**Palletizing robot arm with carton gripper**

**Who needs it and why**
- A builder of packing lines for food and drink warehouses. Its customers stack cartons by hand or with machines that serve one pallet only.
- The robots run three shifts a day in dust and get hosed down. A stopped line costs the user more than a repair.

**What it must do**
- Carry 180 kg at the tool flange, gripper included, at a reach of 3,195 mm. Customers will later fit heavier grippers.
- With the gripper supplied, lift single cartons of 600 × 400 mm and up to 35 kg, and set them close together.
- Take and set cartons with their tops 0.4 m to 2.2 m above the floor and their centres 1.6 m to 2.5 m from the robot's turning axis.
- Serve pallets all the way round, turning at 90°/s or more.
- Keep cartons level, and return to a place within 1 mm.
- Hold its load when the power fails.

**Limits**
- Standing area on the floor: within 1.1 × 1.1 m.
- Mass complete: under 1,700 kg.
- IP65 for drives, their plugs and electronics.

**Must fit**
- Tool flange to ISO 9409-1-125-6-M10: six M10 and a 10 mm dowel on a 125 mm circle.
- The customer's control cabinet, 400 V three-phase with 24 V for brakes and signals. It connects by plugs.
- Compressed air at 6 bar.

**Volume, cost and making**
- 800 a year.
- Mid-priced: cost matters, but not at the expense of running time.
- We are a machine builder with our own machining and assembly. Tooling must pay back within a few thousand units, and two fitters with a hall crane assemble each robot.

---

## What the stack and the load ask

At full reach the payload hangs about 2.85 m from the shoulder: 180 × 9.81 × 2.85 = 5.0 kNm. With the arm's own weight I estimate 10.5 kNm at the shoulder, 4.3 at the elbow and 0.8 at the wrist. Cartons stay level, so the tool needs height, distance, a turn about the vertical and a level flange. That takes five driven axes: A1 (base), A2 (shoulder), A3 (elbow), A5 (wrist) and A6 (flange). A roll axis in the forearm, which would be A4, does nothing here.

| Choice | Taken | Rejected, and why |
|---|---|---|
| Layout | Serial arm | A gantry over several pallets can't stand on 1.1 × 1.1 m |
| Level flange | Wrist drive | Tie rods save a motor, but add greased pins that wear in dust |
| Height | 1 m pedestal | On the floor, the far top carton needs 2.70 m from shoulder to wrist; the arm has 2.57 m |
| Shoulder load | Gas and oil cylinder | A counterweight 0.6 m behind needs 7.1 kNm / (9.81 × 0.6) = 1.2 t |
| Grip | Vacuum from above | Side clamps need gaps between cartons |

## Arm lengths and pedestal height

The shoulder stands 350 mm out from A1. Link arm and forearm are 1,350 and 1,220 mm between axes, and the flange axis lies 280 mm beyond the wrist. With the link arm at its lowest, 5° above level, and the forearm level, reach is 350 + 1,350 × cos 5° + 1,220 + 280 = 3,195 mm.

The gripping face hangs 425 mm below the wrist axis, so that axis works between 0.83 and 2.63 m. The pedestal puts the shoulder at 1.68 m, near the middle. The tightest place is the low far carton, where the link arm stands 10° above level, 5° before its limit.

## Five drives from two motors

Every axis has a servo motor with brake and resolver, and a two-stage cycloidal reducer whose preloaded bearings are also the joint's bearings. One arc minute at full reach is 0.9 mm, so a belt or an ordinary planetary box would use up the placing tolerance.

| Axis | Ratio | Continuous, kNm | Needed at rest at full reach, kNm | Peak, kNm | Speed, °/s |
|---|---|---|---|---|---|
| A1 | 176 | 3.9 | – | 12 | 105 |
| A2 | 220 | 4.9 | 3.4 | 13 | 107 |
| A3 | 230 | 5.1 | 4.3 | 9 | 114 |
| A5 | 150 | 1.0 | 0.8 | 2.4 | 173 |
| A6 | 76 | 0.5 | – | 1.5 | 242 |

Continuous torque is motor torque × ratio × 0.85, with 26 Nm for A1 to A3 and 8 Nm for A5 and A6. The peaks are the reducers' limits, and every motor can reach them. The fastest motor is A3's: 19 rpm × 230 = 4,370 rpm, of 4,500 allowed.

A3's high ratio crowds its planet gears. Their centres are 105.2 mm apart, so I order them with the tips turned down to 104.4 mm, which leaves 0.8 mm.

## Taking weight off the shoulder

Without help, A2's motor would have to hold 10.5 kNm / (220 × 0.85) = 56 Nm, twice its rating. A cylinder of 63 mm bore with a 36 mm rod pulls on a lug 210 mm from the shoulder. Its annulus is 2,099 mm². At an estimated 177 bar that gives 37 kN, and on a lever of 192 mm 7.1 kNm, just where the arm reaches furthest. The motor keeps 3.4 kNm.

The stroke is 272 mm. It pushes 0.57 l of oil into two 0.75 l gas accumulators. On fast strokes I allow 220 bar, or 46 kN. The rear pivot pin overhangs its seat by 34 mm to the bearing's middle: 46 kN × 34 mm on a 40 mm pin is 250 MPa, so it is quenched and tempered 42CrMo4. Its fatigue at the seat's edge has still to be worked out.

## More than a full turn, with cables inside

A fixed stop 30 mm wide, met by a 24 mm lug at a radius of about 250 mm, would leave only 348°. I let the stop slide 53 mm each way between two rubber buffers. A1 then turns ±185°.

A1 and A6 are hollow. A guard tube of 77 mm bore carries the harness up through A1, away from gears and oil. Twist there is 255° per metre, of 360° allowed. Outside, the harness loops over shoulder and elbow in conduit. Tool air and signals pass down through A6, at 330° per metre.

## Castings and other pieces

At 800 a year, patterns and core boxes should pay back; permanent moulds of this size hardly would. Cored castings give closed hollow sections with the motor pockets and oil rooms built in. Forearm and wrist are aluminium, because the same walls in iron weigh 2.6 times as much, and all of that hangs on A2. Column and link arm stay in iron for stiffness.

| Pieces | Material | Process and what it asks |
|---|---|---|
| Base frame, column, link arm | Ductile iron | Sand cast, milled; 2° draft, raised bosses for machined faces |
| Forearm, wrist housing | Aluminium A356, T6 | Sand cast, milled; hardened washers under the heads of the carrier screws |
| Pinions, centre gears | 16MnCr5 | Turned, teeth cut, case-hardened; run-out beside the teeth |
| Tool flange, trailing stop, stop pins, piston rod, pivot and crank pins | 42CrMo4 | Turned or milled |
| Guard tubes | C45 | Turned from tube |
| Pedestal | S235 plate and tube | Cut, welded, seat milled afterwards |
| Cylinder head and barrel; cap and eyes; piston | S355; C45; cast iron | Milled or turned; head and barrel welded |
| Connection box and its back | DC01 | Laser-cut; the box also folded |
| Resolver box | Aluminium A356 | Sand cast, milled |
| Gripper plates | Aluminium 6061-T6 and 5052 | Milled, or laser-cut and drilled |

Motors, reducers, bearings, seals, accumulators, connectors, ejector and the stop buffers of A2 and A3 are bought.

## Holding a carton

Thirty-two foam cells of 36 mm at half a bar hold 32 × 1,018 mm² × 0.05 N/mm² = 1,630 N. A 35 kg carton lifted at 0.5 g asks 515 N. The gripper is 440 × 320 mm, so it stays inside the carton's outline. Nozzles of 1.5 mm throttle any cell that is left open. The ejector's valve is open without current, and current closes it to let the carton go: a valve that needs current to suck would drop the carton in a power failure. When the line is shut down, its air is shut off too.

## Assembly and service

The pedestal is welded and its seat milled. Seal, centre gear, A1 reducer and guard tube go into the column, the base frame is screwed on from below, and the crane sets the unit on the pedestal. Link arm, forearm and wrist follow as units, each joined by the reducer's carrier screws, through the motor pocket. Then come the motors with their pinions. With the arm secured against sinking and rising, a motor comes out later without opening its joint. The cylinder is pinned on without pressure and charged afterwards.

## Check against the brief

| Target | Verdict |
|---|---|
| 180 kg at 3,195 mm | Met on holding torque with the load centred under the flange, tightest on A3 and A5; a later gripper may weigh 145 kg with a 35 kg carton. Torque over a fast cycle to be worked out, fatigue of the castings to be tested |
| Carton tops 0.4–2.2 m high, centres 1.6–2.5 m out | Met, with 5° left on A2 |
| All round, 90°/s | Met: 370°, 105°/s |
| Cartons of 600 × 400 mm, 35 kg | Met for lifting, 3.2 times over; fast swings and leaky cartons to be tested |
| Level, within 1 mm | Level met by A5, which needs −106° of its −130°; repeatability to be tested |
| Hold without power | Arm met while the cylinder is charged: A2's brake holds 32 × 220 = 7.0 kNm against 3.4 at full reach, A3's 7.4 against 4.3 and A5's 1.8 against 0.8. A2's would not hold 10.5 after a loss of gas, and the arm would fall (step 1); the gauge belongs in the daily check as well. Grip on the carton kept only while there is air: the ejector sucks without current, but how long the air left in the line lasts is to be tested (step 2) |
| 1.1 × 1.1 m | Met: 984 mm over the feet |
| Under 1,700 kg | Met by estimate: 1,523 kg |
| IP65 | Missed at the connection box, which is only an open guard round sealed plugs: hose water can reach the back of its 400 V socket (step 3). The rest to be tested |
| Flange, cabinet, air | Flange met as drawn, air by a union for 8 mm hose. The sockets are there, but the customer has yet to confirm their pins and the RS-485 link |
| Three shifts | Not shown: life of reducers, bearings and seals to be worked out for the buyer's cycle, then tested |
| Two fitters, hall crane | Lifting weights and hours to be worked out |
| Mid price | Not costed, nor is the tooling's payback; quotes are needed before release |

The first three stay open until release; the last two I accept:
- The conduits over shoulder and elbow bend tighter than advised. Wider loops must be found, or a flex test must set when they are changed.
- The overhung pivot pin tilts its bearing, so one row carries most of the load. Its life must be worked out that way; if it is short, the pin needs support on both sides.
- The link arm's 11 mm walls may hide shrinkage; the first castings get tested there, and the walls thickened if need be.
- The centre gears' small teeth end 14 mm from the large wheel, too close for a hob, so they are cut on a gear shaper.
- Thin rims of cast pockets need fettling, and some hole edges need deburring by hand.

## Next steps

All five hold up the release, and the model that follows has nothing yet of steps 1, 3, 4 and 5:
1. Give A2's motor a brake of more than 10.5 kNm / 220 = 48 Nm, and work out what catching a moving arm adds and whether the reducer's 13 kNm allow it. The motor gets longer and dearer.
2. Test how long the air left in the line holds a carton when power and compressor fail together. From that, size an air tank with a non-return valve; the model has neither.
3. Seal the connection box, with glands for cables and hose. This adds fitting time.
4. Round the square inside corners of the column's well and under its rear arm, in pattern and core boxes. They have little fatigue reserve, and a crack there could drop the arm.
5. Size the stops to halt the arm from full speed with 180 kg, and prove it in a crash test. The buffers absorb a run at teaching speed only. After a crash, pin and buffer are renewed.

design.py (build123d, millimetres) builds the pieces and their assembly, and ends with product, the parts list, where each made piece names the folder of its shop programs. Its other words: bodies: what moves as one, the first standing still; joins: how the copies of a body hold; joints: a tree, each at 0 in the pose drawn; loops: pins that close a linkage; couples: gears, screws, belts and cables; followers: pushed along until they touch; springs: their two ends; order: each copy with the way it comes from, and how far; show: about six seconds of the product at work; stands: false if it is held, hung or bolted down; mounted: what a wall, door or bench holds; pushed: stays until it is moved on; yearly: how many are made in a year; spec: the ratings, loads, sizes and flows of such a product; drives: what moves each axis; tools: tool points with their payload; harnesses: wires and cables with their ends, holds and runs, cut to length. Part 1 of 4:

FILE: design.py
"""Five-axis palletizing robot, 180 kg at 3,195 mm, on its pedestal, with a vacuum carton gripper.

Pedestal, base and gripper are drawn with X forward, Y to the left and Z up. Column, link arm, forearm, wrist and
counterbalance are drawn from the side: X along the link, Y up, Z to the robot's right, Z = 0 in the plane of A1 and A6.
"""
import functools
import math
from bisect import bisect
from collections import namedtuple
from itertools import accumulate
from types import SimpleNamespace as Sizes

from build123d import *


# ---------------------------------------------------------------- axes
A2_OUT, A2_UP, LINK_LENGTH, FOREARM_LENGTH, A6_OUT, FLANGE_DOWN = 350, 675, 1350, 1220, 280, 250
POSE = {"A1": 21, "A2": -60, "A3": 145, "A5": -85, "A6": -21}
RANGE = {"A1": (-185, 185), "A2": (-140, -5), "A3": (0, 155), "A5": (-130, 60), "A6": (-350, 350)}  # A5 follows A2 and A3 to keep the flange level
SPEED = {"A1": 105, "A2": 107, "A3": 114, "A5": 173, "A6": 242}

# ---------------------------------------------------------------- shop standards
DRAFT = 2  # degrees, on cast bosses and pockets
LEAD_IN = 1  # chamfer of seats and spigots
EDGE_BREAK, RIM_BREAK = 0.3, 0.5  # what the chamfer mill takes off milled outlines, and off the rims of faced bosses
PRESS, JOURNAL_PRESS = 0.05, 0.025  # interference of a ring or bush in its seat, and of an m5 journal
LIP = 0.6  # how far a free seal stands into what it runs on
FIT = 0.06  # what a spigot or running shaft is under its bore
PITCH = {3: 0.5, 4: 0.7, 5: 0.8, 6: 1, 8: 1.25, 10: 1.5, 12: 1.75, 16: 2, 20: 2.5, 24: 3}
CLEARANCE = {3: 3.4, 4: 4.5, 5: 5.5, 6: 6.6, 8: 9, 10: 11, 12: 13.5, 16: 17.5, 20: 22, 24: 26}
HEAD = {3: 5.5, 4: 7, 5: 8.5, 6: 10, 8: 13, 10: 16, 12: 18, 16: 24}  # ISO 4762
KEY_SIZE = {3: 2.5, 4: 3, 5: 4, 6: 5, 8: 6, 10: 8, 12: 10, 16: 14}
DRILL_POINT = 118
# Screws are of grade 10.9. Every screw, stud, nut and set screw without a locking insert goes in with anaerobic thread locker.
# The reducers' faces are laid in anaerobic flange sealant: its shear and the screws' friction together hold three times the peak torque.
SQUEEZE, GROOVE = 0.2, 1.33  # an O-ring's squeeze and the width of its groove, in cords
SEALING_RINGS = {"Copper ring M5": (5.2, 9, 1), "Copper ring M16": (16.2, 20, 1.5), "Bonded seal M12": (12.7, 18, 1.5), "Bonded seal M18": (18.7, 26, 1.5), "Gauge port seal": (13.74, 20.57, 2.03)}  # bore, outside, thickness
NUT = {4: (7, 5), 6: (10, 5.2), 10: (16, 8.4)}  # across flats and height: ISO 10511 M4, ISO 4032
CUT = Mode.SUBTRACT

# Holes go into the face `at`. kind: "clear" (through), "blind", "ream", "tap" (blind) or "tap through"; sink: counterbore (d, depth); drilled: a passage beyond the thread.
Holes = namedtuple("Holes", "at points d depth kind sink pitch drilled", defaults=("clear", None, None, None))
Seat = namedtuple("Seat", "at d depth")  # a bored seat with a lead-in
Boss = namedtuple("Boss", "at d height")  # a drafted round boss whose top, `at`, is machined
CENTRE = [(0, 0)]


def polar(radius, angle):
    return radius * math.cos(math.radians(angle)), radius * math.sin(math.radians(angle))


def circle_of(d, count, first=0):
    return [polar(d / 2, first + 360 * k / count) for k in range(count)]


def corners(length, width):
    return [(i * length / 2, j * width / 2) for i, j in ((1, 1), (-1, 1), (-1, -1), (1, -1))]


def plus_z(z, x=0, y=0):
    return Plane((x, y, z), (1, 0, 0), (0, 0, 1))


def minus_z(z, x=0, y=0):
    return Plane((x, y, z), (1, 0, 0), (0, 0, -1))


def plus_y(y, x=0, z=0):
    return Plane((x, y, z), (1, 0, 0), (0, 1, 0))


def minus_y(y, x=0, z=0):
    return Plane((x, y, z), (1, 0, 0), (0, -1, 0))


def plus_x(x, y=0, z=0):
    return Plane((x, y, z), (0, 1, 0), (1, 0, 0))


def minus_x(x, y=0, z=0):
    return Plane((x, y, z), (0, -1, 0), (-1, 0, 0))


def radial(radius, angle, z, x=0, y=0):
    """The face of a drum about Z at that angle."""
    return Plane(Vector(x, y, z) + Vector(polar(radius, angle)), (0, 0, 1), (*polar(1, angle), 0))


# ---------------------------------------------------------------- drives: catalogue sizes
# kw and amps hold at 3,000 rpm; torque is what the motor holds without end at a standstill, on 1.3 times that current.
MAIN_MOTOR = Sizes(name="Main motor", kw=6, torque=26, peak=90, amps=14, brake=32, kg=27, square=180, length=300, flange=16, corner=50, pilot=130, way=116, spigot=6,
                   circle=200, screw=12, screw_length=35, shaft=28, shaft_length=36, key=(8, 7, 22), stator=160, rotor=92, bearing=(30, 62, 16), cap=128, cap_length=34, sleeve=44)
WRIST_MOTOR = Sizes(name="Wrist motor", kw=2.5, torque=8, peak=25, amps=5, brake=12, kg=10, square=126, length=220, flange=12, corner=31, pilot=95, way=81, spigot=6,
                    circle=145, screw=8, screw_length=25, shaft=19, shaft_length=28, key=(6, 6, 14), stator=112, rotor=62, bearing=(20, 47, 14), cap=104, cap_length=24, sleeve=34)
RING_PINS = 40
EFFICIENCY = 0.85
# A reducer's carrier face is z = 0. inner, outer: the screws of carrier and case as (circle, count, first angle, thread, length). spur: (module, pinion, wheel, width) before a hollow reducer.
# face_ring: bore and cord of the O-ring that keeps the oil from the carrier's screws; a hollow reducer is sealed on its guard tube.
# topping: what is turned off the planets' teeth, in modules, so that neighbouring planets pass each other
DRIVES = {
    "A1": Sizes(motor=MAIN_MOTOR, kg=140, peak=12000, length=160, carrier=340, case=410, flange=480, flange_from=55, flange_to=143, inner=(290, 12, 15, 16, 55), outer=(446, 18, 0, 12, 110),
                pin_circle=330, pin=14, throw=3, crank=54, bore=92, module=2, sun=60, planet=45, shift=0, topping=0, face=16, spur=(2.5, 18, 102, 22), motor_angle=180, bearing=(100, 125, 13), bearing_kg=0.31, tube=(77, 85), gear_bore=89, seal=(85, 105, 10)),
    "A2": Sizes(motor=MAIN_MOTOR, kg=72, peak=13000, length=125, carrier=306, case=346, flange=400, flange_from=65, flange_to=90, inner=(276, 20, 9, 12, 40), outer=(374, 24, 7.5, 12, 45),
                pin_circle=260, pin=12, throw=2.4, crank=46, bore=52, module=1.75, sun=12, planet=66, shift=0.4, topping=0, face=14, spur=None, face_ring=(150, 3)),
    "A3": Sizes(motor=MAIN_MOTOR, kg=48, peak=9000, length=115, carrier=250, case=290, flange=344, flange_from=62, flange_to=85, inner=(222, 16, 11.25, 12, 45), outer=(318, 24, 7.5, 10, 40),
                pin_circle=216, pin=10, throw=2, crank=34, bore=36, module=1.5, sun=12, planet=69, shift=0.4, topping=0.3, face=14, spur=None, face_ring=(150, 3)),
    "A5": Sizes(motor=WRIST_MOTOR, kg=17, peak=2400, length=85, carrier=180, case=206, flange=244, flange_from=44, flange_to=60, inner=(162, 16, 11.25, 8, 35), outer=(226, 16, 11.25, 8, 30),
                pin_circle=154, pin=7, throw=1.4, crank=24, bore=30, module=1.25, sun=12, planet=45, shift=0.4, topping=0, face=10, spur=None, face_ring=(110, 3)),
    "A6": Sizes(motor=WRIST_MOTOR, kg=13, peak=1500, length=75, carrier=176, case=200, flange=240, flange_from=30, flange_to=45, inner=(140, 12, 15, 8, 25), outer=(221, 12, 15, 8, 30),
                pin_circle=174, pin=6, throw=1.2, crank=20, bore=70, module=1.25, sun=66, planet=36, shift=0, topping=0, face=10, spur=(2, 29, 96, 14), motor_angle=120, bearing=(75, 95, 10), bearing_kg=0.15, tube=(60, 65), gear_bore=67, seal=(65, 80, 8)),
}
CARRIER_SEAT = 6  # depth of a carrier's pilot seat
HOB_RUN_OUT = 14
A3_WASHER, A5_WASHER = (13, 20, 2), (8.4, 15, 1.6)  # ISO 7092: they keep the M12 and M8 heads from sinking into the aluminium
BREATHER_THREAD, PLUG_THREAD, FINE_PITCH, PORT_STUD = 16, 16, 1.5, 12
CLAMP_THREAD, GAUGE_THREAD, BUFFER_THREAD, STOP_THREAD = 10, 10, 16, 24
STOP_PIN = Sizes(d=36, length=76, collar=(50, 23), thread=26, pitch=2, flats=30)  # it meets its buffers 1.5 degrees beyond the range of A2 or A3
BUFFER = Sizes(d=50, height=40, sleeve=32, sleeve_length=24, screw=50, tapped=29, root=(40, 46))  # root: the solid metal round its thread


def carrier_holes(axis, at, wall, washer=(0, 0, 0)):
    """Counterbored holes through the wall between a motor and its reducer."""
    circle, count, first, thread, _ = DRIVES[axis].inner
    return Holes(at, circle_of(circle, count, first), CLEARANCE[thread], wall, sink=(max(HEAD[thread] + 2, washer[1] + 1), thread + 1 + washer[2]))


def case_holes(axis, at):
    d = DRIVES[axis]
    circle, count, first, thread, length = d.outer
    return Holes(at, circle_of(circle, count, first), thread, length - (d.flange_to - d.flange_from) + 3, "tap")


def motor_holes(axis, at):
    m = DRIVES[axis].motor
    return Holes(at, circle_of(m.circle, 4, 45), m.screw, m.screw_length - m.flange + 3, "tap")


def case_seat(axis, at):
    d = DRIVES[axis]
    return Seat(at, d.case, d.length - d.flange_to + 2)


def spur_distance(axis):
    module, pinion, wheel, _ = DRIVES[axis].spur
    return module * (pinion + wheel) / 2


def tapped(boss, thread, depth, pitch=None):
    return Holes(boss.at, CENTRE, thread, depth, "tap", pitch=pitch)


def port(at, drilled):
    """An oil port with its passage."""
    return Holes(at, CENTRE, PLUG_THREAD, 15, "tap", pitch=FINE_PITCH, drilled=drilled)


# ---------------------------------------------------------------- pedestal
PEDESTAL = Sizes(height=1000, width=850, corner=15, top=29, opening=420, seat=(650, 948, 1), edge=2, leg=150, leg_wall=8, rail=100, rail_wall=6, inset=8, low_rail=180, foot=300, foot_corner=20, foot_thickness=25, anchors=230, anchor=24)

# ---------------------------------------------------------------- base frame
BASE = Sizes(across=830, diagonal=900, foot=30, wall=14, top=241, deck=205, deck_d=400, cone_d=690, shoulder_d=450, shoulder=222,
             hump_foot=(750, 320, 50), hump_top=(580, 250, 45), hump_height=200, window=(190, 76, 26), window_up=128,
             tower_front=-262, tower_back=-350, tower_width=270, tower_top=322, tunnel=(200, 130, 25), tunnel_up=115, web=(60, 230), niche=(196, 88, 20), niche_up=240, niche_depth=72, bolt_out=408, bolt_apart=200, dowel=20, dowel_out=380)
A1_FACE = BASE.top - CARRIER_SEAT
BASE_BOLTS = [tuple(Vector(BASE.bolt_out, side * BASE.bolt_apart / 2).rotate(Axis.Z, angle))[:2] for angle in (45, 135, 225, 315) for side in (-1, 1)]
BASE_DOWELS = [(0, BASE.dowel_out), (0, -BASE.dowel_out)]
SPOT_FACE = (48, 2)
TRAIL = Sizes(x=-298, width=32, length=70, height=24, nose=30, nose_to=-245, lug=(258, 24), travel=53, buffer=20, buffer_height=20, play=0.25, corner=8.5, nose_height=12, cover=(84, 250, 6), cover_x=-306, screws=[(-332, y) for y in (-105, -35, 35, 105)])  # the A1 stop
TRACK = {"stop's track": (TRAIL.x, TRAIL.width, TRAIL.length + 2 * (TRAIL.travel + TRAIL.buffer), TRAIL.height),  # middle, width, length, depth
         "way for the nose": (TRAIL.x + TRAIL.width, 2 * TRAIL.width, TRAIL.nose + 2 * TRAIL.travel + 10, TRAIL.nose_height + 1)}
BOX = Sizes(width=320, height=280, depth=140, gap=0.5, sheet=3, bend=3, relief=8, seam=0.3, back=2, back_window=[(200, 256), (256, 120)], up=185, posts=(228, 200), post=16, screw=6,
            power=(55, -55), data=(70, 65), tool=(125, 20), air=(125, -35), earth=(-80, -55))
POWER_SOCKET = Sizes(flange=(46, 142), body=(43, 120, 28), window=(36, 112), screws=(32, 130))  # size 24 B
ROUND_SOCKET = Sizes(flange=32, body=23, window=20, screws=(24, 24))
AIR_THREAD = 16
LUG = 1  # thickness of an earth wire's ring
BOX_FACE = minus_x(BASE.tower_back, 0, BOX.up)
BASE_CLAMP = Boss(minus_z(165, -280), 30, 25)
TUBE_COLLAR = (16, 5)  # what a guard tube's collar is wider than the tube, and its thickness
BASE_SEATS = [Seat(plus_z(BASE.top), DRIVES["A1"].carrier, CARRIER_SEAT), Seat(plus_z(A1_FACE), DRIVES["A1"].tube[1] + TUBE_COLLAR[0], TUBE_COLLAR[1])]
BASE_HOLES = {
    "foot bolts": Holes(plus_z(BASE.foot), BASE_BOLTS, CLEARANCE[24], BASE.foot, sink=SPOT_FACE),
    "locating pins": Holes(minus_z(0), BASE_DOWELS, BASE.dowel, 18, "ream"),
    "A1 carrier": Holes(minus_z(BASE.deck), circle_of(*DRIVES["A1"].inner[:3]), CLEARANCE[16], A1_FACE - BASE.deck, sink=(28, 1)),
    "stop cover": Holes(plus_z(BASE.tower_top), TRAIL.screws, 8, 17, "tap"),
    "box posts": Holes(BOX_FACE, corners(*BOX.posts), 8, 15, "tap"),
    "gauge": Holes(plus_z(BASE.tower_top, TRAIL.screws[0][0]), CENTRE, GAUGE_THREAD, 13, "tap"),
    "earth": Holes(BOX_FACE, [(-BOX.posts[0] / 2, 0)], 6, 14, "tap"),
    "clamp": tapped(BASE_CLAMP, CLAMP_THREAD, 15),
}

# ---------------------------------------------------------------- rotating column
COLUMN = Sizes(face=A1_FACE + DRIVES["A1"].flange_to, a1_motor=512, a2_motor=10, a2_pad=250, pinion_way=60, a2_carrier=45, wall=14, drum=364, well_floor=496, pivot=(-450, 635), pivot_face=221, pivot_back=24, pivot_boss=104, pivot_pocket=74,
               stop_radius=236, buffers=(-7, 152), breather_angle=72, cover=(92, 640), cover_face=-202, cover_d=88, cover_hole=48, cover_screws=70, gear_room=(356, 453), cable_hole=(700, -45, 64))
RING_PROFILE = [(0, COLUMN.face), (240, COLUMN.face), (240, 414, 16), (202, 454, 40), (150, 480), (0, 480)]
# Rows run upward: height, back, front, right (negative), left, fullness.
CHEEK_ROWS = [(395, -205, 222, -150, 205, 2.2), (425, -195, 275, -115, 207, 2.3), (455, -180, 352, -78, 208, (2.6, 2.8)), (495, -158, 428, -52, 208, (2.9, 3.6)), (545, -122, 490, -44, 206, (3.2, 4.5)),
              (610, -72, 532, -43, 202, (3.5, 5)), (675, -22, 544, -43, 194, (3.7, 5)), (745, 40, 532, -43, 180, (3.7, 5)), (800, 102, 500, -43, 162, (3.6, 5)), (840, 165, 455, -41, 138, (3.3, 4.5)),
              (865, 228, 405, -35, 104, (2.8, 3.5)), (876, 292, 355, -20, 50, 2.2)]
CHEEK_ROOM_ROWS = [(428, 120, 255, -50, 110, 2.4), (455, 70, 322, -46, 165, 2.6), (490, 40, 380, -32, 180, 2.8), (545, -10, 440, -28, 186, 3), (610, -10, 400, -28, 182, 3.2), (675, 20, 330, -28, 172, 3.2),
                   (745, 74, 300, -28, 150, 3), (790, 125, 290, -26, 128, 2.8), (832, 184, 290, -22, 100, 2.6)]
UPWARD = Plane((0, 0, 0), (0, 1, 0), (0, 0, -1))
REAR_ARM_ROWS = [(-535, 560, 706, -42, 150, 4), (-450, 548, 712, -68, 150, 4.5), (-340, 492, 718, -112, 146, 5), (-230, 440, 724, -148, 140, 5.5), (-100, 425, 730, -166, 128, 5.5), (10, 425, 736, -166, 92, 5), (130, 450, 738, -130, 30, 4)]
WELL = [(58, -62, 30), (58, 135), (-42, 135), (-42, 106), (-70, 112, 40), (-288, 116, 30), (-288, -104, 30), (-90, -134, 60)]  # x, z
WELL_LIP = [(-160, 718), (-40, 664), (-40, 745), (-160, 745)]  # the right wall falls toward the link arm
REAR_WINDOW = [(-58, 642, 12), (-128, 512, 14), (-292, 572, 14), (-315, 638, 12)]
REAR_ROOM = [(-240, 505, 5), (-290, 505, 20), (-385, 565, 20), (-385, 690, 20), (-240, 690, 5)]
PIVOT_ROOM = [(-380, 575, 2), (-495, 590, 30), (-495, 680, 30), (-380, 684, 2)]
PIVOT_NICHE = [(-350, 548), (-440, 564, 8), (-415, 592, 8), (-350, 612)]
WELL_NICHE = {690: [(-54, -100), (-54, -146, 8), (15, -146, 30), (95, -158, 8), (95, -50, 8), (30, -50)], COLUMN.well_floor: [(-70, -100), (-70, -152, 8), (15, -180, 30), (95, -188, 8), (95, -50, 8), (30, -50)]}
OIL_ROOM = [(80, 440), (184, 440), (188, 460), (215, 470), (215, 484, 4), (80, 484, 4)]  # under the A1 motor: radius, height
MOTOR_POCKET = [(508, 517, 150), (508, 833, 157), (225, 833, 140), (140, 517, 70)]
A1_MOTOR_FACE = plus_y(COLUMN.a1_motor, -spur_distance("A1"))
A2_MOTOR_FACE = minus_z(COLUMN.a2_motor, A2_OUT, A2_UP)
A2_DRUM_FACE = COLUMN.a2_carrier + CARRIER_SEAT
RDC = Sizes(x=-375, z=58, up=724, length=144, width=190, height=52, wall=5, floor=6, corner=10, pad=44, gasket=1.5, washer=(5.3, 10, 1), lid=3, lid_screws=(126, 172), fixing=(70, 60), board=(104, 84, 1.6), board_at=-36, board_screws=(96, 76), post=9, gland=25, gland_up=27)  # the resolver box


def about_a2(radius, angle):
    x, y = polar(radius, angle)
    return A2_OUT + x, A2_UP + y


COLUMN_BOSSES = {
    "A2 drum": Boss(plus_z(A2_DRUM_FACE, A2_OUT, A2_UP), COLUMN.drum, A2_DRUM_FACE),
    "pivot": Boss(plus_z(COLUMN.pivot_face, *COLUMN.pivot), COLUMN.pivot_boss, 110),
    "front buffer": Boss(plus_z(A2_DRUM_FACE, *about_a2(COLUMN.stop_radius, COLUMN.buffers[0])), 52, 30),
    "rear buffer": Boss(plus_z(A2_DRUM_FACE, *about_a2(COLUMN.stop_radius, COLUMN.buffers[1])), 52, BUFFER.root[1]),
    "gauge": Boss(plus_z(A2_DRUM_FACE, *about_a2(214, 172)), 28, 26),
    "cover": Boss(minus_z(COLUMN.cover_face, *COLUMN.cover), COLUMN.cover_d, 45),
    "breather": Boss(radial(202, COLUMN.breather_angle, 27, A2_OUT, A2_UP), 32, 30),
    "A1 oil": Boss(plus_y(COLUMN.a1_motor, -38, -66), 28, 25),
    "well post": Boss(plus_y(COLUMN.a1_motor, 0, 70), 28, 25),
    "resolver box": Boss(plus_y(RDC.up, RDC.x, RDC.z), 120, 30),
    "side clamp": Boss(minus_z(-150, -225, 680), 32, 35),
    "tip clamp": Boss(minus_y(532, -450, 40), 32, 35),
    "ring clamp": Boss(plus_z(246, 0, 398), 28, 25),
}
A1_BEARING_TOP = A1_FACE + DRIVES["A1"].length + 3 + DRIVES["A1"].face + HOB_RUN_OUT + DRIVES["A1"].spur[3] + 3 + DRIVES["A1"].bearing[2]
A1_DRAIN, DRAIN_SPOT = port(radial(DRIVES["A1"].case / 2 - 1, -50, 30.5), 19), 24  # in the reducer's case, just above its output seal
PIN_D = 40
PLATE_SEAT = Holes(minus_z(COLUMN.pivot_back - 3, *COLUMN.pivot), CENTRE, COLUMN.pivot_pocket - 8, 3)
COLUMN_SEATS = {
    "A1 case": case_seat("A1", minus_y(COLUMN.face)),
    "A1 bearing": Seat(minus_y(COLUMN.gear_room[1]), DRIVES["A1"].bearing[1], A1_BEARING_TOP - COLUMN.gear_room[1] + 0.2),
    "A1 seal": Seat(minus_y(A1_BEARING_TOP + 0.2), DRIVES["A1"].seal[1], DRIVES["A1"].seal[2] + 2),
    "A1 motor": Seat(A1_MOTOR_FACE, MAIN_MOTOR.pilot, MAIN_MOTOR.spigot + 2),
    "A2 motor": Seat(A2_MOTOR_FACE, MAIN_MOTOR.pilot, MAIN_MOTOR.spigot + 2),
    "A2 carrier": Seat(COLUMN_BOSSES["A2 drum"].at, DRIVES["A2"].carrier, CARRIER_SEAT),
    "pivot": Seat(COLUMN_BOSSES["pivot"].at, PIN_D, COLUMN.pivot_face - COLUMN.pivot_back),
}
COLUMN_HOLES = {
    "A1 case": case_holes("A1", minus_y(COLUMN.face)),
    "A1 motor": motor_holes("A1", A1_MOTOR_FACE),
    "A2 motor": motor_holes("A2", A2_MOTOR_FACE),
    "A2 carrier": carrier_holes("A2", A2_MOTOR_FACE, COLUMN.a2_carrier - COLUMN.a2_motor),
    "cover": Holes(COLUMN_BOSSES["cover"].at, circle_of(COLUMN.cover_screws, 4, 45), 5, 10, "tap"),
    "resolver box": Holes(COLUMN_BOSSES["resolver box"].at, corners(*RDC.fixing), 5, 13, "tap"),
    "breather": port(COLUMN_BOSSES["breather"].at, 150),
    "A1 oil": port(COLUMN_BOSSES["A1 oil"].at, 62),
    "gauge": tapped(COLUMN_BOSSES["gauge"], GAUGE_THREAD, 13),
    **{name: tapped(COLUMN_BOSSES[name], BUFFER_THREAD, BUFFER.tapped) for name in ("front buffer", "rear buffer")},
    **{name: tapped(COLUMN_BOSSES[name], CLAMP_THREAD, 15) for name in ("well post", "side clamp", "tip clamp", "ring clamp")},
}

# ---------------------------------------------------------------- link arm
LINK = Sizes(a2_face=COLUMN.a2_carrier + DRIVES["A2"].flange_to, a3_face=95, parting=185, wall=11, a2_drum=402, a3_drum=346, shoulder_floor=212, elbow_floor=166, elbow_pocket=236, gear_room=262, oil_room=(350, -8, 36),
             crank=(45, 205), lug=112, lug_from=178, lug_to=344, slot=(222, 288), pin_neck=52, pin_screws=72, a3_stop=(205, 135), stop_web=44, vent=40, inner_vent=(880, 40), rear_vent=(255, 235))
# Rows: along, front edge, rear edge, inner side, outer side, fullness (outer, inner).
LINK_ROWS = [(-208, -208, 252, 143, 300, (4, 6)), (45, -206, 252, 143, 338, (4.5, 6)), (250, -172, 178, 142, 342, (4, 7)), (500, -138, 148, 141, 330, (4, 7)), (850, -114, 130, 140, 316, (4, 7)),
             (1100, -128, 138, 138, 304, (4, 7)), (1230, -160, 160, 136, 282, (4, 6)), (1335, -177, 177, 135, 244, (4, 6)), (1528, -177, 177, 135, 212, (4, 6))]
LINK_HOLLOW = (138, 1310)
SHOULDER_SCOOP = [(-260, -250, 10), (10, -250, 10), (105, -90, 120), (105, 60, 90), (-25, 150, 40), (-25, 290, 10), (-260, 290, 10)]
ROD_SLOT = [(-120, 125, 10), (100, 148, 50), (215, 235, 10), (150, 300, 10), (-120, 300, 10)]
LINK_BOSSES = {
    "A2 drum": Boss(minus_z(LINK.a2_face), LINK.a2_drum, LINK.parting - LINK.a2_face),
    "A3 drum": Boss(minus_z(LINK.a3_face, LINK_LENGTH), LINK.a3_drum, LINK.parting - LINK.a3_face),
    "A2 stop": Boss(minus_z(LINK.a2_face, COLUMN.stop_radius), 54, 45),
    "A3 stop": Boss(minus_z(LINK.a3_face, LINK_LENGTH + polar(*LINK.a3_stop)[0], polar(*LINK.a3_stop)[1]), 50, LINK.parting - LINK.a3_face),
    "lug": Boss(plus_z(LINK.lug_to, *LINK.crank), LINK.lug, LINK.lug_to - LINK.parting),
    "shoulder clamp": Boss(plus_z(LINK.shoulder_floor + 8, 20), 32, 12),
    "elbow clamp": Boss(plus_z(LINK.elbow_floor + 28, LINK_LENGTH - 50), 32, 32),
    **{f"A2 oil {k}": Boss(plus_z(LINK.shoulder_floor + 4, -30, y), 30, 8) for k, y in enumerate((-105, 105), 1)},
    **{f"A3 oil {k}": Boss(plus_z(LINK.elbow_floor + 4, LINK_LENGTH, y), 30, 8) for k, y in enumerate((-80, 80), 1)},
    **{f"dress pad {k}": Boss(Plane(at, (0, 1, 0), (0, 0, 1)), 28, 26) for k, at in enumerate(((400, -60, 344), (400, 60, 344), (540, -60, 336), (540, 60, 336)), 1)},
}
LINK_SEATS = {
    "A2 case": case_seat("A2", LINK_BOSSES["A2 drum"].at),
    "A3 case": case_seat("A3", LINK_BOSSES["A3 drum"].at),
    "pin neck": Seat(LINK_BOSSES["lug"].at, LINK.pin_neck, LINK.lug_to - LINK.slot[1] + 1),
}
PIN_END = Holes(plus_z(LINK.slot[0], *LINK.crank), CENTRE, PIN_D, 25, sink=(50, 1))
LINK_HOLES = {
    "A2 case": case_holes("A2", LINK_BOSSES["A2 drum"].at),
    "A3 case": case_holes("A3", LINK_BOSSES["A3 drum"].at),
    "pin flange": Holes(LINK_BOSSES["lug"].at, circle_of(LINK.pin_screws, 4, 45), 8, 15, "tap"),
    **{name: tapped(boss, STOP_THREAD, 28, STOP_PIN.pitch) for name, boss in LINK_BOSSES.items() if "stop" in name},
    **{name: tapped(boss, CLAMP_THREAD, 15) for name, boss in LINK_BOSSES.items() if "clamp" in name},
    **{name: tapped(boss, 8, 10) for name, boss in LINK_BOSSES.items() if "pad" in name},
    **{name: port(boss.at, 27) for name, boss in LINK_BOSSES.items() if "oil" in name},
}

# ---------------------------------------------------------------- forearm
FOREARM = Sizes(a3_motor=-28, a3_carrier=LINK.a3_face - DRIVES["A3"].flange_to, a5_face=-20, parting=-5, wall=14, hub=304, rim=-138, rim_d=274, pocket=250, tip_drum=246, buffers=(121.5, 303.5), gauge=(190, 328),
                gear_room=150, tip_floor=38, cover_face=130, cover_d=150, cover_hole=112, cover_screws=132)
A3_DRUM_FACE = FOREARM.a3_carrier + CARRIER_SEAT
# Rows: along, underside, top, left, right, fullness (right, left).
FOREARM_ROWS = [(-140, 20, 150, -75, 6, (5, 3)), (-75, -90, 210, -114, 9, (6, 3.2)), (10, -128, 218, -130, 10, (6, 3.4)), (150, -84, 212, -128, 12, (6, 3.4)), (310, -36, 202, -100, 62, (5, 3.4)), (450, -22, 193, -66, 96, (4, 3.4)),
                (600, -22, 185, -42, 116, (3.8, 3.6)), (790, -38, 171, -27, 126, (3.8, 4)), (950, -64, 149, -20, 128, (4, 4.5)), (1090, -98, 130, -16, 126, (4.5, 5)), (1205, -124, 125, -15, 124, (5, 6)), (1346, -125, 125, -15, 120, (5, 6))]
FOREARM_HOLLOW = (-106, 1120)
FOREARM_BOSSES = {
    "A3 drum": Boss(plus_z(A3_DRUM_FACE), FOREARM.hub - 2, A3_DRUM_FACE - FOREARM.parting),
    "A5 drum": Boss(minus_z(FOREARM.a5_face, FOREARM_LENGTH), FOREARM.tip_drum, FOREARM.parting - FOREARM.a5_face),
    **{f"buffer {k}": Boss(plus_z(A3_DRUM_FACE, *polar(LINK.a3_stop[0], angle)), 50, 18) for k, angle in enumerate(FOREARM.buffers, 1)},
    "gauge": Boss(plus_z(A3_DRUM_FACE, *polar(*FOREARM.gauge)), 26, 18),
    "cover": Boss(plus_z(FOREARM.cover_face, FOREARM_LENGTH), FOREARM.cover_d, 25),
    "A5 oil": Boss(plus_z(FOREARM.tip_floor + 4, FOREARM_LENGTH + 30), 28, 8),
    "breather": Boss(radial(160, 180, FOREARM.parting), 32, 25),
    **{f"clamp {k}": Boss(plus_z(z, x, y), 36, 26) for k, (x, y, z) in enumerate(((520, 90, 118), (760, 30, 132), (980, -5, 134)), 1)},
    "branch clamp": Boss(minus_y(-44, 320, FOREARM.parting), 30, 26),
    **{f"load pad {k}": Boss(plus_y(y, x, FOREARM.parting), 32, 40) for k, (x, y) in enumerate(((-35, 234), (335, 222)), 1)},
}
A3_MOTOR_FACE = minus_z(FOREARM.a3_motor)
FOREARM_SEATS = {
    "A3 motor": Seat(A3_MOTOR_FACE, MAIN_MOTOR.pilot, MAIN_MOTOR.spigot + 2),
    "A3 carrier": Seat(FOREARM_BOSSES["A3 drum"].at, DRIVES["A3"].carrier, CARRIER_SEAT),
    "A5 case": case_seat("A5", FOREARM_BOSSES["A5 drum"].at),
}
FOREARM_HOLES = {
    "A3 motor": motor_holes("A3", A3_MOTOR_FACE),
    "A3 carrier": carrier_holes("A3", A3_MOTOR_FACE, FOREARM.a3_carrier - FOREARM.a3_motor, A3_WASHER),
    "A5 case": case_holes("A5", FOREARM_BOSSES["A5 drum"].at),
    "cover": Holes(FOREARM_BOSSES["cover"].at, circle_of(FOREARM.cover_screws, 4, 45), 5, 12, "tap"),
    "breather": port(FOREARM_BOSSES["breather"].at, 108),
    "A5 oil": port(FOREARM_BOSSES["A5 oil"].at, 24),
    "gauge": tapped(FOREARM_BOSSES["gauge"], GAUGE_THREAD, 13),
    **{name: tapped(boss, BUFFER_THREAD, BUFFER.tapped) for name, boss in FOREARM_BOSSES.items() if "buffer" in name},
    **{name: tapped(boss, CLAMP_THREAD, 15) for name, boss in FOREARM_BOSSES.items() if "clamp" in name or "pad" in name},
}

# ---------------------------------------------------------------- wrist
FLANGE = Sizes(d=160, thickness=20, circle=125, thread=10, dowel=10, recess=80, recess_depth=8, dowel_angle=30, spigot=(100, 4))  # ISO 9409-1-125-6-M10
A6_FACE = FLANGE.thickness - FLANGE_DOWN
WRIST = Sizes(a5_motor=-110, a5_carrier=FOREARM.a5_face - DRIVES["A5"].flange_to, hub=224, rim=-168, rim_d=208, pocket=186, face=A6_FACE + DRIVES["A6"].flange_to, top=-85, a6_motor=-64, pad=134, pad_corner=14, pad_thickness=28,
              pinion_bulge=96, pinion_room=72, gear_room=(204, -111), gauge=(136, 190), bracket_screws=[(0, -16), (0, 16)])
A5_DRUM_FACE = WRIST.a5_carrier + CARRIER_SEAT
WRIST_DRUM = [(0, WRIST.face), (121, WRIST.face), (121, -165, 20), (114, WRIST.top, 16), (0, WRIST.top)]
WRIST_NECK_ROWS = [(10, -104, 70, -160, -80, 4, -118), (70, -136, 62, -160, -79, 4, -118), (115, -160, -40, -156, -70, 4, -114), (160, -176, -92, -142, -30, 4, -95), (215, -180, -100, -112, 10, 3.5, -60), (260, -178, -104, -90, 20, 3, -40)]
WRIST_ROOM_ROWS = [(45, -108, -30, -146, -94, 4, -120), (80, -126, -34, -146, -93, 4, -120), (118, -144, -70, -141, -86, 3.5, -113), (158, -160, -112, -126, -56, 3, -95)]
A5_MOTOR_FACE = minus_z(WRIST.a5_motor)
A6_MOTOR_OFFSET = polar(spur_distance("A6"), DRIVES["A6"].motor_angle)
A6_MOTOR_FACE = plus_y(WRIST.a6_motor, A6_OUT + A6_MOTOR_OFFSET[0], -A6_MOTOR_OFFSET[1])
A6_BEARING_TOP = A6_FACE + DRIVES["A6"].length + 3 + DRIVES["A6"].face + HOB_RUN_OUT + DRIVES["A6"].spur[3] + 3 + DRIVES["A6"].bearing[2]
WRIST_BOSSES = {
    "A5 drum": Boss(plus_z(A5_DRUM_FACE), WRIST.hub - 2, 28),
    "gauge": Boss(plus_z(A5_DRUM_FACE, *polar(*WRIST.gauge)), 24, 12),
    "breather": Boss(radial(120, 90, -94), 28, 20),
    "bracket": Boss(plus_y(WRIST.top + 8, A6_OUT + 82), 52, 16),
    "A6 oil": Boss(plus_y(WRIST.top + 8, A6_OUT + 45, -68), 28, 16),
    "A6 gauge": Boss(plus_x(A6_OUT + 130, -160), 24, 20),
    "clamp": Boss(plus_z(130, A6_OUT - 20, -140), 30, 24),
    "top clamp": Boss(plus_y(WRIST.top + 8, A6_OUT - 78, 22), 28, 16),
}
WRIST_SEATS = {
    "A5 motor": Seat(A5_MOTOR_FACE, WRIST_MOTOR.pilot, WRIST_MOTOR.spigot + 2),
    "A5 carrier": Seat(WRIST_BOSSES["A5 drum"].at, DRIVES["A5"].carrier, CARRIER_SEAT),
    "A6 case": case_seat("A6", minus_y(WRIST.face, A6_OUT)),
    "A6 bearing": Seat(minus_y(WRIST.gear_room[1], A6_OUT), DRIVES["A6"].bearing[1], A6_BEARING_TOP - WRIST.gear_room[1] + 0.2),
    "A6 seal": Seat(minus_y(A6_BEARING_TOP + 0.2, A6_OUT), DRIVES["A6"].seal[1], DRIVES["A6"].seal[2] + 2),
    "A6 motor": Seat(A6_MOTOR_FACE, WRIST_MOTOR.pilot, WRIST_MOTOR.spigot + 2),
}
WRIST_HOLES = {
    "A5 motor": motor_holes("A5", A5_MOTOR_FACE),
    "A5 carrier": carrier_holes("A5", A5_MOTOR_FACE, WRIST.a5_carrier - WRIST.a5_motor, A5_WASHER),
    "A6 case": case_holes("A6", minus_y(WRIST.face, A6_OUT)),
    "A6 motor": motor_holes("A6", A6_MOTOR_FACE),
    "bracket": Holes(WRIST_BOSSES["bracket"].at, WRIST.bracket_screws, 6, 14, "tap"),
    "breather": port(WRIST_BOSSES["breather"].at, 84),
    "A6 oil": port(WRIST_BOSSES["A6 oil"].at, 34),
    **{name: tapped(boss, GAUGE_THREAD, 13) for name, boss in WRIST_BOSSES.items() if "gauge" in name},
    **{name: tapped(boss, CLAMP_THREAD, 15) for name, boss in WRIST_BOSSES.items() if "clamp" in name},
}

# ---------------------------------------------------------------- counterbalance: places are measured from the rear pivot
# Charged to 105 bar with the rod in. The stroke of 272 drives 0.57 l of oil into the accumulators: 177 bar and 7.1 kN m about A2 at rest, 220 bar and 46 kN on a fast stroke.
BALANCER = Sizes(plane=255, bore=63, barrel=80, rod=36, bearing=(PIN_D, 68, 38), rear_eye=(130, 84, 56), rod_eye=(96, 72, 44), stud=(24, 2, 30), cap=12, cap_thread=(68, 2, 18), spanner=circle_of(52, 2, 90), barrel_to=440, weld_relief=(63.6, 20), lead_in=(65.8, 4), bar=220,
                 head_from=430, head_length=60, head_d=100, head_arm=(256, 44), arm_length=36, chamber=(52, 26), gland=(46, 52), channel=(19, 10.5), accumulator=(125, 150, 106), port=18, service=72, plug=12,
                 piston=38, piston_seal=(55, 6), socket=8, cord=2, rod_length=371, bush=18, seal=7, spacer=48, bellows=64)
GAS_THREAD = (13.16, 1.337)  # G1/4
HEAD_HOLES = {
    **{f"channel {k}": Holes(at, CENTRE, BALANCER.plug, 15, "tap", pitch=FINE_PITCH, drilled=105)
       for k, at in enumerate((plus_x(BALANCER.head_arm[0] / 2, 0, BALANCER.channel[0]), minus_x(-BALANCER.head_arm[0] / 2, 0, BALANCER.channel[0])), 1)},
    "accumulators": Holes(minus_z(0), [(side * BALANCER.accumulator[2], 0) for side in (1, -1)], BALANCER.port, 13, "tap", pitch=FINE_PITCH, drilled=20),
    "service": Holes(plus_y(BALANCER.head_arm[1] / 2, 0, BALANCER.channel[0]), [(side * BALANCER.service, 0) for side in (1, -1)], GAS_THREAD[0], 13, "tap", pitch=GAS_THREAD[1], drilled=22),
}
PIVOT_PLATE = Sizes(d=62, thickness=10, screws=circle_of(20, 2, 90))
PIN_FLANGE = (92, 10)
COVER_SHEET = 2

# ---------------------------------------------------------------- harness fittings
WIDE_CLAMP = Sizes(bore=40, height=38, width=24)
NARROW_CLAMP = Sizes(bore=20, height=24, width=18)
CLAMP_POST = Sizes(d=22, length=140)  # holds the start of the A2 loop out from the column
WELL_BRACKET = Sizes(thickness=4, width=34, reach=34, rise=60)
HOSE_BRACKET = Sizes(thickness=4, width=52, reach=46, rise=40)

# ---------------------------------------------------------------- gripper: Z = 0 is the flange's face
# 32 cells at half a bar under the air hold 1,630 N: three times a carton of 35 kg that is lifted at 0.5 g.
GRIPPER = Sizes(plate=(380, 290, 15), plate_corner=20, posts=(340, 250), post=(30, 105), box=(440, 320, 30), chamber=(370, 180, 6), corner=12, chamber_corner=20, ring_out=7, cord=3, suction=5, foam=20, grid=(8, 4, 48), nozzle=1.5, cell=36,
                screws=[(x, y) for x in (-180, -60, 60, 180) for y in (-110, 110)] + [(-207, 0), (207, 0)], ejector=(150, 56, 50), ejector_at=(-135, -60), ejector_screws=(134, 40), port=20, port_ring=(24, 2), sensor=(0, 128), sensor_thread=18, sensor_length=34, clamp=(80, 130))
GRIPPER_BOX_TOP = -GRIPPER.plate[2] - GRIPPER.post[1]
SUCTION_GRID = [((i - (GRIPPER.grid[0] - 1) / 2) * GRIPPER.grid[2], (j - (GRIPPER.grid[1] - 1) / 2) * GRIPPER.grid[2]) for i in range(GRIPPER.grid[0]) for j in range(GRIPPER.grid[1])]
FLANGE_HOLES = {
    "carrier": carrier_holes("A6", minus_z(0), FLANGE.thickness),
    "tool": Holes(minus_z(0), circle_of(FLANGE.circle, 6), FLANGE.thread, FLANGE.thickness, "tap through"),
    "dowel": Holes(minus_z(0), [polar(FLANGE.circle / 2, FLANGE.dowel_angle)], FLANGE.dowel, 11, "ream"),
}
TOOL_PLATE_HOLES = {
    "flange": Holes(plus_z(0), circle_of(FLANGE.circle, 6), CLEARANCE[FLANGE.thread], GRIPPER.plate[2]),
    "posts": Holes(plus_z(0), corners(*GRIPPER.posts), CLEARANCE[10], GRIPPER.plate[2]),
    "dowel": Holes(plus_z(0), [polar(FLANGE.circle / 2, -FLANGE.dowel_angle)], FLANGE.dowel, 9, "ream"),
}
VACUUM_PLATE_HOLES = {
    "posts": Holes(plus_z(0), corners(*GRIPPER.posts), 10, 17, "tap"),
    "ejector": Holes(plus_z(0, *GRIPPER.ejector_at), corners(*GRIPPER.ejector_screws), 5, 10, "tap"),
    "port": Holes(plus_z(0, *GRIPPER.ejector_at), CENTRE, GRIPPER.port, GRIPPER.box[2] - GRIPPER.chamber[2]),
    "sensor": Holes(plus_z(0), [GRIPPER.sensor], GRIPPER.sensor_thread, GRIPPER.box[2], "tap through", pitch=1),
    "clamp": Holes(plus_z(0), [polar(*GRIPPER.clamp)], CLAMP_THREAD, 14, "tap"),
    "suction plate": Holes(minus_z(-GRIPPER.box[2]), GRIPPER.screws, 5, 14, "tap"),
}
RDC_WINDOW = (RDC.length - 14, RDC.width - 14, 30)
RDC_GASKET_HOLE = RDC.washer[1] + 0.4
RDC_HOLES = {
    "fixing": Holes(minus_z(0), corners(*RDC.fixing), CLEARANCE[5], RDC.floor),
    "lid": Holes(plus_z(RDC.height), corners(*RDC.lid_screws), 5, 12, "tap"),
    "board": Holes(plus_z(RDC.floor + RDC.post, 0, RDC.board_at), corners(*RDC.board_screws), 3, 7, "tap"),
    "gland": Holes(plus_y(RDC.width / 2 + 2, 0, RDC.gland_up), CENTRE, RDC.gland, 12, "tap through", pitch=FINE_PITCH),
}
PEDESTAL_HOLES = {
    "base": Holes(plus_z(0), BASE_BOLTS, 24, PEDESTAL.top, "tap through"),
    "locating pins": Holes(plus_z(0), BASE_DOWELS, BASE.dowel, 20, "ream"),
}


# ================================================================ features
def outline(points, at=Plane.XY):
    """A face through corners (x, y) or (x, y, radius)."""
    face = Face(Wire.make_polygon([p[:2] for p in points]))
    for x, y, radius in (p for p in points if len(p) > 2):
        face = face.fillet_2d(radius, [face.vertices().sort_by_distance((x, y, 0))[0]])
    return at * (face if face.normal_at().Z > 0 else -face)


def rounded_rectangle(length, width, radius, at=Plane.XY):
    return outline([(*p, radius) for p in corners(length, width)], at)


def disc(d, at=Plane.XY):
    return Face(Wire.make_circle(d / 2, at))


def hexagon(across, at=Plane.XY):
    return outline(circle_of(across / math.cos(math.pi / 6), 6), at)


def turned(profile, at=Plane.XY, mode=Mode.ADD):
    """Revolves a profile of (radius, height) about the normal of `at`."""
    revolve(outline(profile, Plane(at.origin, at.x_dir, -at.y_dir)), Axis(at.origin, at.z_dir), mode=mode)


def round_bar(d, start, end, at=Plane.XY, mode=Mode.ADD):
    extrude(disc(d, at.offset(start)), end - start, dir=at.z_dir, mode=mode)


def tube_profile(bore, d, start, end):
    return [(bore / 2, start), (d / 2, start), (d / 2, end), (bore / 2, end)]


def face_groove(bore, cord):
    turned(tube_profile(bore + cord - GROOVE * cord, bore + cord + GROOVE * cord, 0, (1 - SQUEEZE) * cord), mode=CUT)


def ring_groove(seat, cord, middle):
    """The corners of an O-ring's groove in a spigot, going up."""
    low, high = (round(middle + side * GROOVE * cord / 2, 1) for side in (-1, 1))
    land, root = (seat - FIT) / 2, seat / 2 - (1 - SQUEEZE) * cord
    return [(land, low), (root, low), (root, high), (land, high)]


def taper(length):
    return length * math.tan(math.radians(DRAFT))


def cast_bosses(bosses, stock):
    for at, d, height in bosses:
        turned([(0, -height), (d / 2 + taper(height), -height), (d / 2 - taper(stock), stock), (0, stock)], at)


def cast_pocket(d, floor, height, mode=Mode.ADD, corner=5):
    """The room of a round pocket that widens from its floor."""
    turned([(0, 0), (d / 2, 0, corner) if corner else (d / 2, 0), (d / 2 + taper(height), height), (0, height)], floor, mode)


def cast_ear(root, tip, widths, low, parting, high):
    """A lug from `root` to a round end about `tip`, drafted both ways from the parting."""
    way = Vector(tip) - Vector(root)
    for z, lean in ((low, 0.2), (high, 0.05)):
        sections = []
        for height in (parting, z):
            foot, end = (w / 2 - lean * abs(height - parting) for w in widths)
            sections.append(outline([(0, -foot), (way.length + end, -end, 0.9 * end), (way.length + end, end, 0.9 * end), (0, foot)], Plane((*root, height), way, (0, 0, 1))))
        loft(sections, ruled=True)


def pitch_of(holes):
    return holes.pitch or PITCH[holes.d]


def drill_of(holes):
    """The drill for these holes, and how deep its full diameter goes."""
    if "tap" in holes.kind:
        return round(holes.d - pitch_of(holes) + 0.01, 1), holes.drilled or holes.depth + (3 * pitch_of(holes) if holes.kind == "tap" else 0)
    return (holes.d - 0.3, holes.depth + 2) if holes.kind == "ream" else (holes.d, holes.depth)


def drill_holes(*groups):
    tools = []
    for holes in groups:
        drill, deep = drill_of(holes)
        sink, sunk = holes.sink or (holes.d, 0)
        profile = [(0, 0), (sink / 2, 0), (sink / 2, -sunk), (holes.d / 2, -sunk), (holes.d / 2, -holes.depth)]
        if holes.kind in ("clear", "tap through"):
            profile += [(0, -holes.depth)]
        else:
            profile += [(drill / 2, -holes.depth), (drill / 2, -deep), (0, -deep - drill / 2 / math.tan(math.radians(DRILL_POINT / 2)))]
        tool = Solid.revolve(outline(list(dict.fromkeys(profile)), Plane.XZ), 360, Axis.Z)
        tools += [holes.at.location * Pos(*point) * tool for point in holes.points]
    add(tools, mode=CUT)


def bore_seats(*seats):
    for at, d, depth in seats:
        turned([(0, 0), (d / 2 + LEAD_IN, 0), (d / 2, -LEAD_IN), (d / 2, -depth), (0, -depth)], at, CUT)


def section(x, y0, y1, z0, z1, n, mid, slope):
    """The outline across X: y0 to y1 wide at height mid, z0 to z1 high. n, above and below: 2 an ellipse, 6 nearly square. Both halves lean in from mid by slope."""
    y, half, edges = (y0 + y1) / 2, (y1 - y0) / 2, []
    for high, power in zip((z1 - mid, z0 - mid), n):
        lean = min(slope * max(abs(high), 100), 0.6 * half)
        turns = [k * math.pi / 400 for k in range(401)]
        rise = [abs(math.sin(t)) ** (2 / power) if 0 < k < 400 else 0 for k, t in enumerate(turns)]
        fine = [Vector(x, y + (half - lean * r) * math.copysign(abs(math.cos(t)) ** (2 / power), math.cos(t)), mid + high * r) for t, r in zip(turns, rise)]
        run = [0, *accumulate((b - a).length for a, b in zip(fine, fine[1:]))]
        spots = [(bisect(run, s := run[-1] * k / 12) - 1, s) for k in range(1, 12)]
        points = [fine[0], *(fine[i] + (fine[i + 1] - fine[i]) * ((s - run[i]) / (run[i + 1] - run[i])) for i, s in spots), fine[-1]]
        ways = [Vector(0, -lean, way * high).normalized() * (run[-1] / 12) for way in (1, -1)]
        edges.append(Edge.make_spline(points, ways, parameters=list(range(13)), scale=False))
    return Wire(edges)


def barrel_end(row, depth):
    """Rows that close an end as a barrel about Z."""
    x, y0, y1, z0, z1, n, mid = row
    y, rows = (y0 + y1) / 2, []
    for f in (0.12, 0.2, 0.3, 0.4, 0.5, 0.6, 0.7, 0.8, 0.87, 0.93, 0.97, 0.99, 1):
        fz = 1 - (1 - f) ** 4 * 1.3
        rows.append((x + depth * (1 - math.sqrt(1 - f * f)), y + (y0 - y) * f, y + (y1 - y) * f, mid + (z0 - mid) * fz, mid + (z1 - mid) * fz, n, mid))
    return rows


def even(rows):
    """Rows at even steps, on curves that pass through the given ones and never overshoot them."""
    flat = [(*r[:5], *(r[5] if isinstance(r[5], tuple) else (r[5], r[5])), r[6]) for r in rows]
    steps = [math.hypot(b[0] - a[0], max(abs(v - u) for u, v in zip(a[1:5], b[1:5]))) for a, b in zip(flat, flat[1:])]
    rates = [[(v - u) / h for u, v in zip(a, b)] for a, b, h in zip(flat, flat[1:], steps)]
    slopes = [rates[0], *([2 * p * q / (p + q) if p * q > 0 else 0 for p, q in zip(a, b)] for a, b in zip(rates, rates[1:])), rates[-1]]
    out, count = [], min(max(round(sum(steps) / 35), 14), 48)
    for i in range(count):
        s, k = i * sum(steps) / (count - 1), 0
        while k < len(steps) - 1 and s > steps[k]:
            s, k = s - steps[k], k + 1
        t, h = s / steps[k], steps[k]
        r = [(1 + 2 * t) * (1 - t) ** 2 * a + t * (1 - t) ** 2 * h * p + t * t * (3 - 2 * t) * b + t * t * (t - 1) * h * q for a, b, p, q in zip(flat[k], flat[k + 1], slopes[k], slopes[k + 1])]
        out.append((*r[:5], (r[5], r[6]), r[7]))
    return out


def sculpted(rows, mid=0, start=0, end=0, at=Plane.XY):
    """Lofts a smooth body along X through rows (x, y0, y1, z0, z1, fullness), widest at z = mid. start, end: the radius of a barrel that closes that end."""
    rows = [(*r, mid)[:7] for r in rows]
    rows = even([*(barrel_end(rows[0], start) if start else rows[:1]), *rows[1:-1], *(barrel_end(rows[-1], -end)[::-1] if end else rows[-1:])])
    near = [(rows[max(k - 1, 0)], rows[min(k + 1, len(rows) - 1)]) for k in range(len(rows))]
    steep = [min(math.hypot(1, max(abs(b[1] - a[1]), abs(b[2] - a[2])) / (b[0] - a[0])), 4) for a, b in near]
    add(Solid.make_loft([at * section(*r, taper(s)) for r, s in zip(rows, steep)]))


def inside(rows, wall, span, mid):
    """Rows of the room within a sculpted body, between two places along it."""
    fine = even([(*r, mid) for r in rows])
    room = [(x, y0 + wall, y1 - wall, z0 + wall, z1 - wall, n, min(max(mid, z0 + 2 * wall), z1 - 2 * wall)) for x, y0, y1, z0, z1, n, _ in fine if span[0] <= x <= span[1]]
    return [(span[0], *room[0][1:]), *room[1:-1], (span[1], *room[-1][1:])]


# ================================================================ castings
# Each has an outside and rooms; `stock` is what the foundry leaves on the faces that are machined.
def base_shell(inset):
    """The cone with its four fork humps, or the room in it."""
    b = BASE
    with BuildPart() as shell:
        for angle in (45, 135):
            with BuildPart(mode=Mode.PRIVATE) as hump:
                loft([rounded_rectangle(length - 2 * inset, width - 2 * inset, radius - inset, Plane.XY.offset(z).rotated((0, 0, angle)))
                      for (length, width, radius), z in ((b.hump_foot, b.foot - 5), (b.hump_top, b.hump_height - inset))], ruled=True)
                fillet(hump.faces().sort_by(Axis.Z)[-1].edges(), 22 - inset)
            add(hump.part)
        top = b.deck if inset else b.shoulder
        turned([(0, b.foot - 5), (b.cone_d / 2 - inset, b.foot - 5), (b.shoulder_d / 2 - inset / 2, top, 20), (0, top)])
    return shell.part

def base_outside(stock=0):
    b = BASE
    with BuildPart() as outside:
        sections = []
        for z in (-stock, b.foot):
            side = b.across / 2 - taper(z)
            cut = (b.diagonal / 2 - taper(z)) * math.sqrt(2) - side
            sections.append(outline([(*tuple(Vector(side, y).rotate(Axis.Z, angle))[:2], 60) for angle in (0, 90, 180, 270) for y in (-cut, cut)], plus_z(z)))
        loft(sections, ruled=True)
        add(base_shell(0))
        sections = []
        for z in (b.foot - 5, b.tower_top + stock):
            grow = taper(b.tower_top - z)
            back, front, side = b.tower_back, b.tower_front + grow, b.tower_width / 2 + grow
            sections.append(outline([(back, -side), (front, -side, 12), (front, side, 12), (back, side)], plus_z(z)))
        loft(sections, ruled=True)
        extrude(outline(corners(*b.web), plus_z(b.hump_height, b.tower_front + b.web[0] / 2)), -2 * b.wall)  # the web that roofs the cable tunnel between tower and cone
        cast_bosses([Boss(plus_z(b.top), b.deck_d, b.top - b.deck)], stock)
    return outside.part


def base_rooms(stock=0):
    b = BASE
    with BuildPart() as rooms:
        add(base_shell(b.wall))
        extrude(rooms.faces().sort_by(Axis.Z)[0], b.foot + 5)
        for angle in (45, 135):
            extrude(rounded_rectangle(*b.window, Plane((0, 0, b.window_up), (*polar(1, angle + 90), 0), (*polar(1, angle), 0))), b.hump_foot[0] / 2, both=True)
        extrude(rounded_rectangle(*b.tunnel, minus_x(0, 0, b.tunnel_up)), 30 - b.tower_back)
        extrude(rounded_rectangle(*b.niche, minus_x(b.tower_back + b.niche_depth, 0, b.niche_up)), b.niche_depth + 30)
        round_bar(DRIVES["A1"].tube[1] + 4, b.deck - 5, b.top + 20)
        cast = BASE_CLAMP
        round_bar(cast.d, -cast.height, stock, cast.at, CUT)
    return rooms.part


def make_base_frame():
    with BuildPart() as base:
        add(base_outside())
        add(base_rooms(), mode=CUT)
        bore_seats(*BASE_SEATS)
        for x, length, width, depth in TRACK.values():
            extrude(rounded_rectangle(length, width, TRAIL.corner, plus_z(BASE.tower_top, x)), -depth, mode=CUT)
        drill_holes(*BASE_HOLES.values())
    return base.part


def column_outside(stock=0):
    c = COLUMN
    with BuildPart() as outside:
        sculpted(CHEEK_ROWS, at=UPWARD)
        sculpted(REAR_ARM_ROWS, start=75)
        turned([(p[0], p[1] - stock) if p[1] == c.face else p for p in RING_PROFILE], plus_y(0))
        cast_ear(about_a2(150, c.buffers[0]), about_a2(c.stop_radius, c.buffers[0]), (108, 58), -3, 0, A2_DRUM_FACE - 6)
        cast_bosses([boss for name, boss in COLUMN_BOSSES.items() if name not in ("A1 oil", "well post")], stock)
    return outside.part


def column_rooms(stock=0):
    c, a1 = COLUMN, DRIVES["A1"]
    with BuildPart() as cheek:
        sculpted(CHEEK_ROOM_ROWS, mid=20, at=UPWARD)
        round_bar(c.drum - 6, c.a2_motor + 3, 60, plus_z(0, A2_OUT, A2_UP), CUT)
        with Locations(Pos(A2_OUT, A2_UP, -260) * Rot(0, 0, 250)):  # the wall round the motor pocket, open toward the well
            add(Solid.make_cylinder(c.drum / 2 - 3, 300, angle=294), mode=CUT)
        turned([(0, c.face), (c.gear_room[0] / 2 + 2 * c.wall + 6, c.face), (c.gear_room[0] / 2 + c.wall, c.gear_room[1] + c.wall, 16), (0, c.gear_room[1] + c.wall)], plus_y(0), CUT)  # and round the gear room
        round_bar(a1.bearing[1] + 2 * c.wall, c.gear_room[1], c.well_floor, plus_y(0), CUT)  # and round the seats of the centre gear's bearing and the tube's seal
        for name in ("rear buffer", "gauge"):
            round_bar(COLUMN_BOSSES[name].d, -COLUMN_BOSSES[name].height, 0, COLUMN_BOSSES[name].at, CUT)
    with BuildPart() as rooms:
        extrude(outline(WELL, minus_y(c.well_floor)), -300)
        loft([outline(points, minus_y(height)) for height, points in WELL_NICHE.items()], ruled=True)
        extrude(outline(PIVOT_ROOM, plus_z(c.pivot_back + 30)), 67)
        extrude(outline(WELL_LIP, plus_z(100)), 40)
        extrude(outline(PIVOT_NICHE, plus_z(-36)), 126)
        round_bar(PIN_D - 10, c.pivot_back - 10, c.pivot_face + 30, plus_z(0, *c.pivot))
        extrude(outline(REAR_WINDOW, plus_z(-60)), -170)
        extrude(outline(REAR_ROOM, plus_z(-66)), 190)
        extrude(rounded_rectangle(MAIN_MOTOR.square + 4, MAIN_MOTOR.square + 4, 16, A1_MOTOR_FACE.offset(stock)), -30, mode=CUT)
        for name in ("A1 oil", "well post"):
            round_bar(COLUMN_BOSSES[name].d, -COLUMN_BOSSES[name].height, stock, COLUMN_BOSSES[name].at, CUT)
        add(cheek.solids().sort_by(SortBy.VOLUME)[-1])
        extrude(outline(MOTOR_POCKET, plus_z(c.a2_motor + 3)), -250)
        round_bar(c.a2_pad, -10, stock, A2_MOTOR_FACE, CUT)  # the motor's pad
        round_bar(MAIN_MOTOR.way, -70, 10, A2_MOTOR_FACE)
        round_bar(c.cable_hole[2], 30, 210, plus_x(0, *c.cable_hole[:2]))
        round_bar(c.cover_hole, -70, 25, COLUMN_BOSSES["cover"].at)
        seat, (room, roof) = COLUMN_SEATS["A1 case"], c.gear_room
        turned([(0, c.face - 20), (seat.d / 2 - stock, c.face - 20), (seat.d / 2 - stock, c.face + seat.depth), (room / 2 + 14, c.face + seat.depth), (room / 2, roof, 4),
                (a1.tube[1] / 2 + 2, roof), (a1.tube[1] / 2 + 2, c.a1_motor), (0, c.a1_motor)], plus_y(0))
        revolve(outline(OIL_ROOM).rotate(Axis.Y, 152), Axis.Y, 56)
        round_bar(c.pinion_way, roof - c.a1_motor - 10, 10, A1_MOTOR_FACE)
        cast_pocket(c.pivot_pocket, PLATE_SEAT.at, 220, corner=0)
    return rooms.part


def make_rotating_column():
    with BuildPart() as column:
        add(column_outside())
        add(column_rooms(), mode=CUT)
        bore_seats(*COLUMN_SEATS.values())
        drill_holes(PLATE_SEAT, *COLUMN_HOLES.values())
    return column.part


def case_recess(axis, at, stock, room):
    """The cast recess for a reducer's case and, behind it, its planet gears."""
    d = DRIVES[axis]
    seat = case_seat(axis, at)
    cast_pocket(seat.d - 2 * stock - 2 * taper(seat.depth + 10), at.offset(-seat.depth), seat.depth + 10, CUT, corner=0)
    cast_pocket(room, at.offset(-seat.depth - d.face - 5), d.face + 10, CUT, corner=3)


def link_outside(stock=0):
    k = LINK
    on_floors = [name for name in LINK_BOSSES if "oil" in name or "clamp" in name or name == "lug"]
    with BuildPart() as outside:
        sculpted(LINK_ROWS, k.parting, start=220, end=177)
        cast_bosses([boss for name, boss in LINK_BOSSES.items() if name not in on_floors], stock)
        web = Plane((LINK_LENGTH, 0, k.parting - 20), (*polar(1, k.a3_stop[1]), 0), (0, 0, -1))  # from the drum to the A3 stop
        extrude(outline([(160, -k.stop_web / 2), (k.a3_stop[0], -k.stop_web / 2), (k.a3_stop[0], k.stop_web / 2), (160, k.stop_web / 2)], web), k.parting - k.a3_face - 26, taper=DRAFT)
        extrude(outline(SHOULDER_SCOOP, plus_z(k.shoulder_floor)), 150, taper=-8, mode=CUT)
        cast_pocket(k.elbow_pocket, plus_z(k.elbow_floor, LINK_LENGTH), 150, CUT, corner=10)
        cast_bosses([LINK_BOSSES[name] for name in on_floors], stock)
        radius = k.lug / 2 + taper(k.lug_to - k.parting)
        turned([(0, k.parting), (radius, k.parting), (radius - 4, k.lug_from - 10, 8), (0, k.lug_from - 10)], plus_z(0, *k.crank))
        for axis in ("A2", "A3"):
            case_recess(axis, LINK_BOSSES[f"{axis} drum"].at, stock, k.gear_room)
    return outside.part
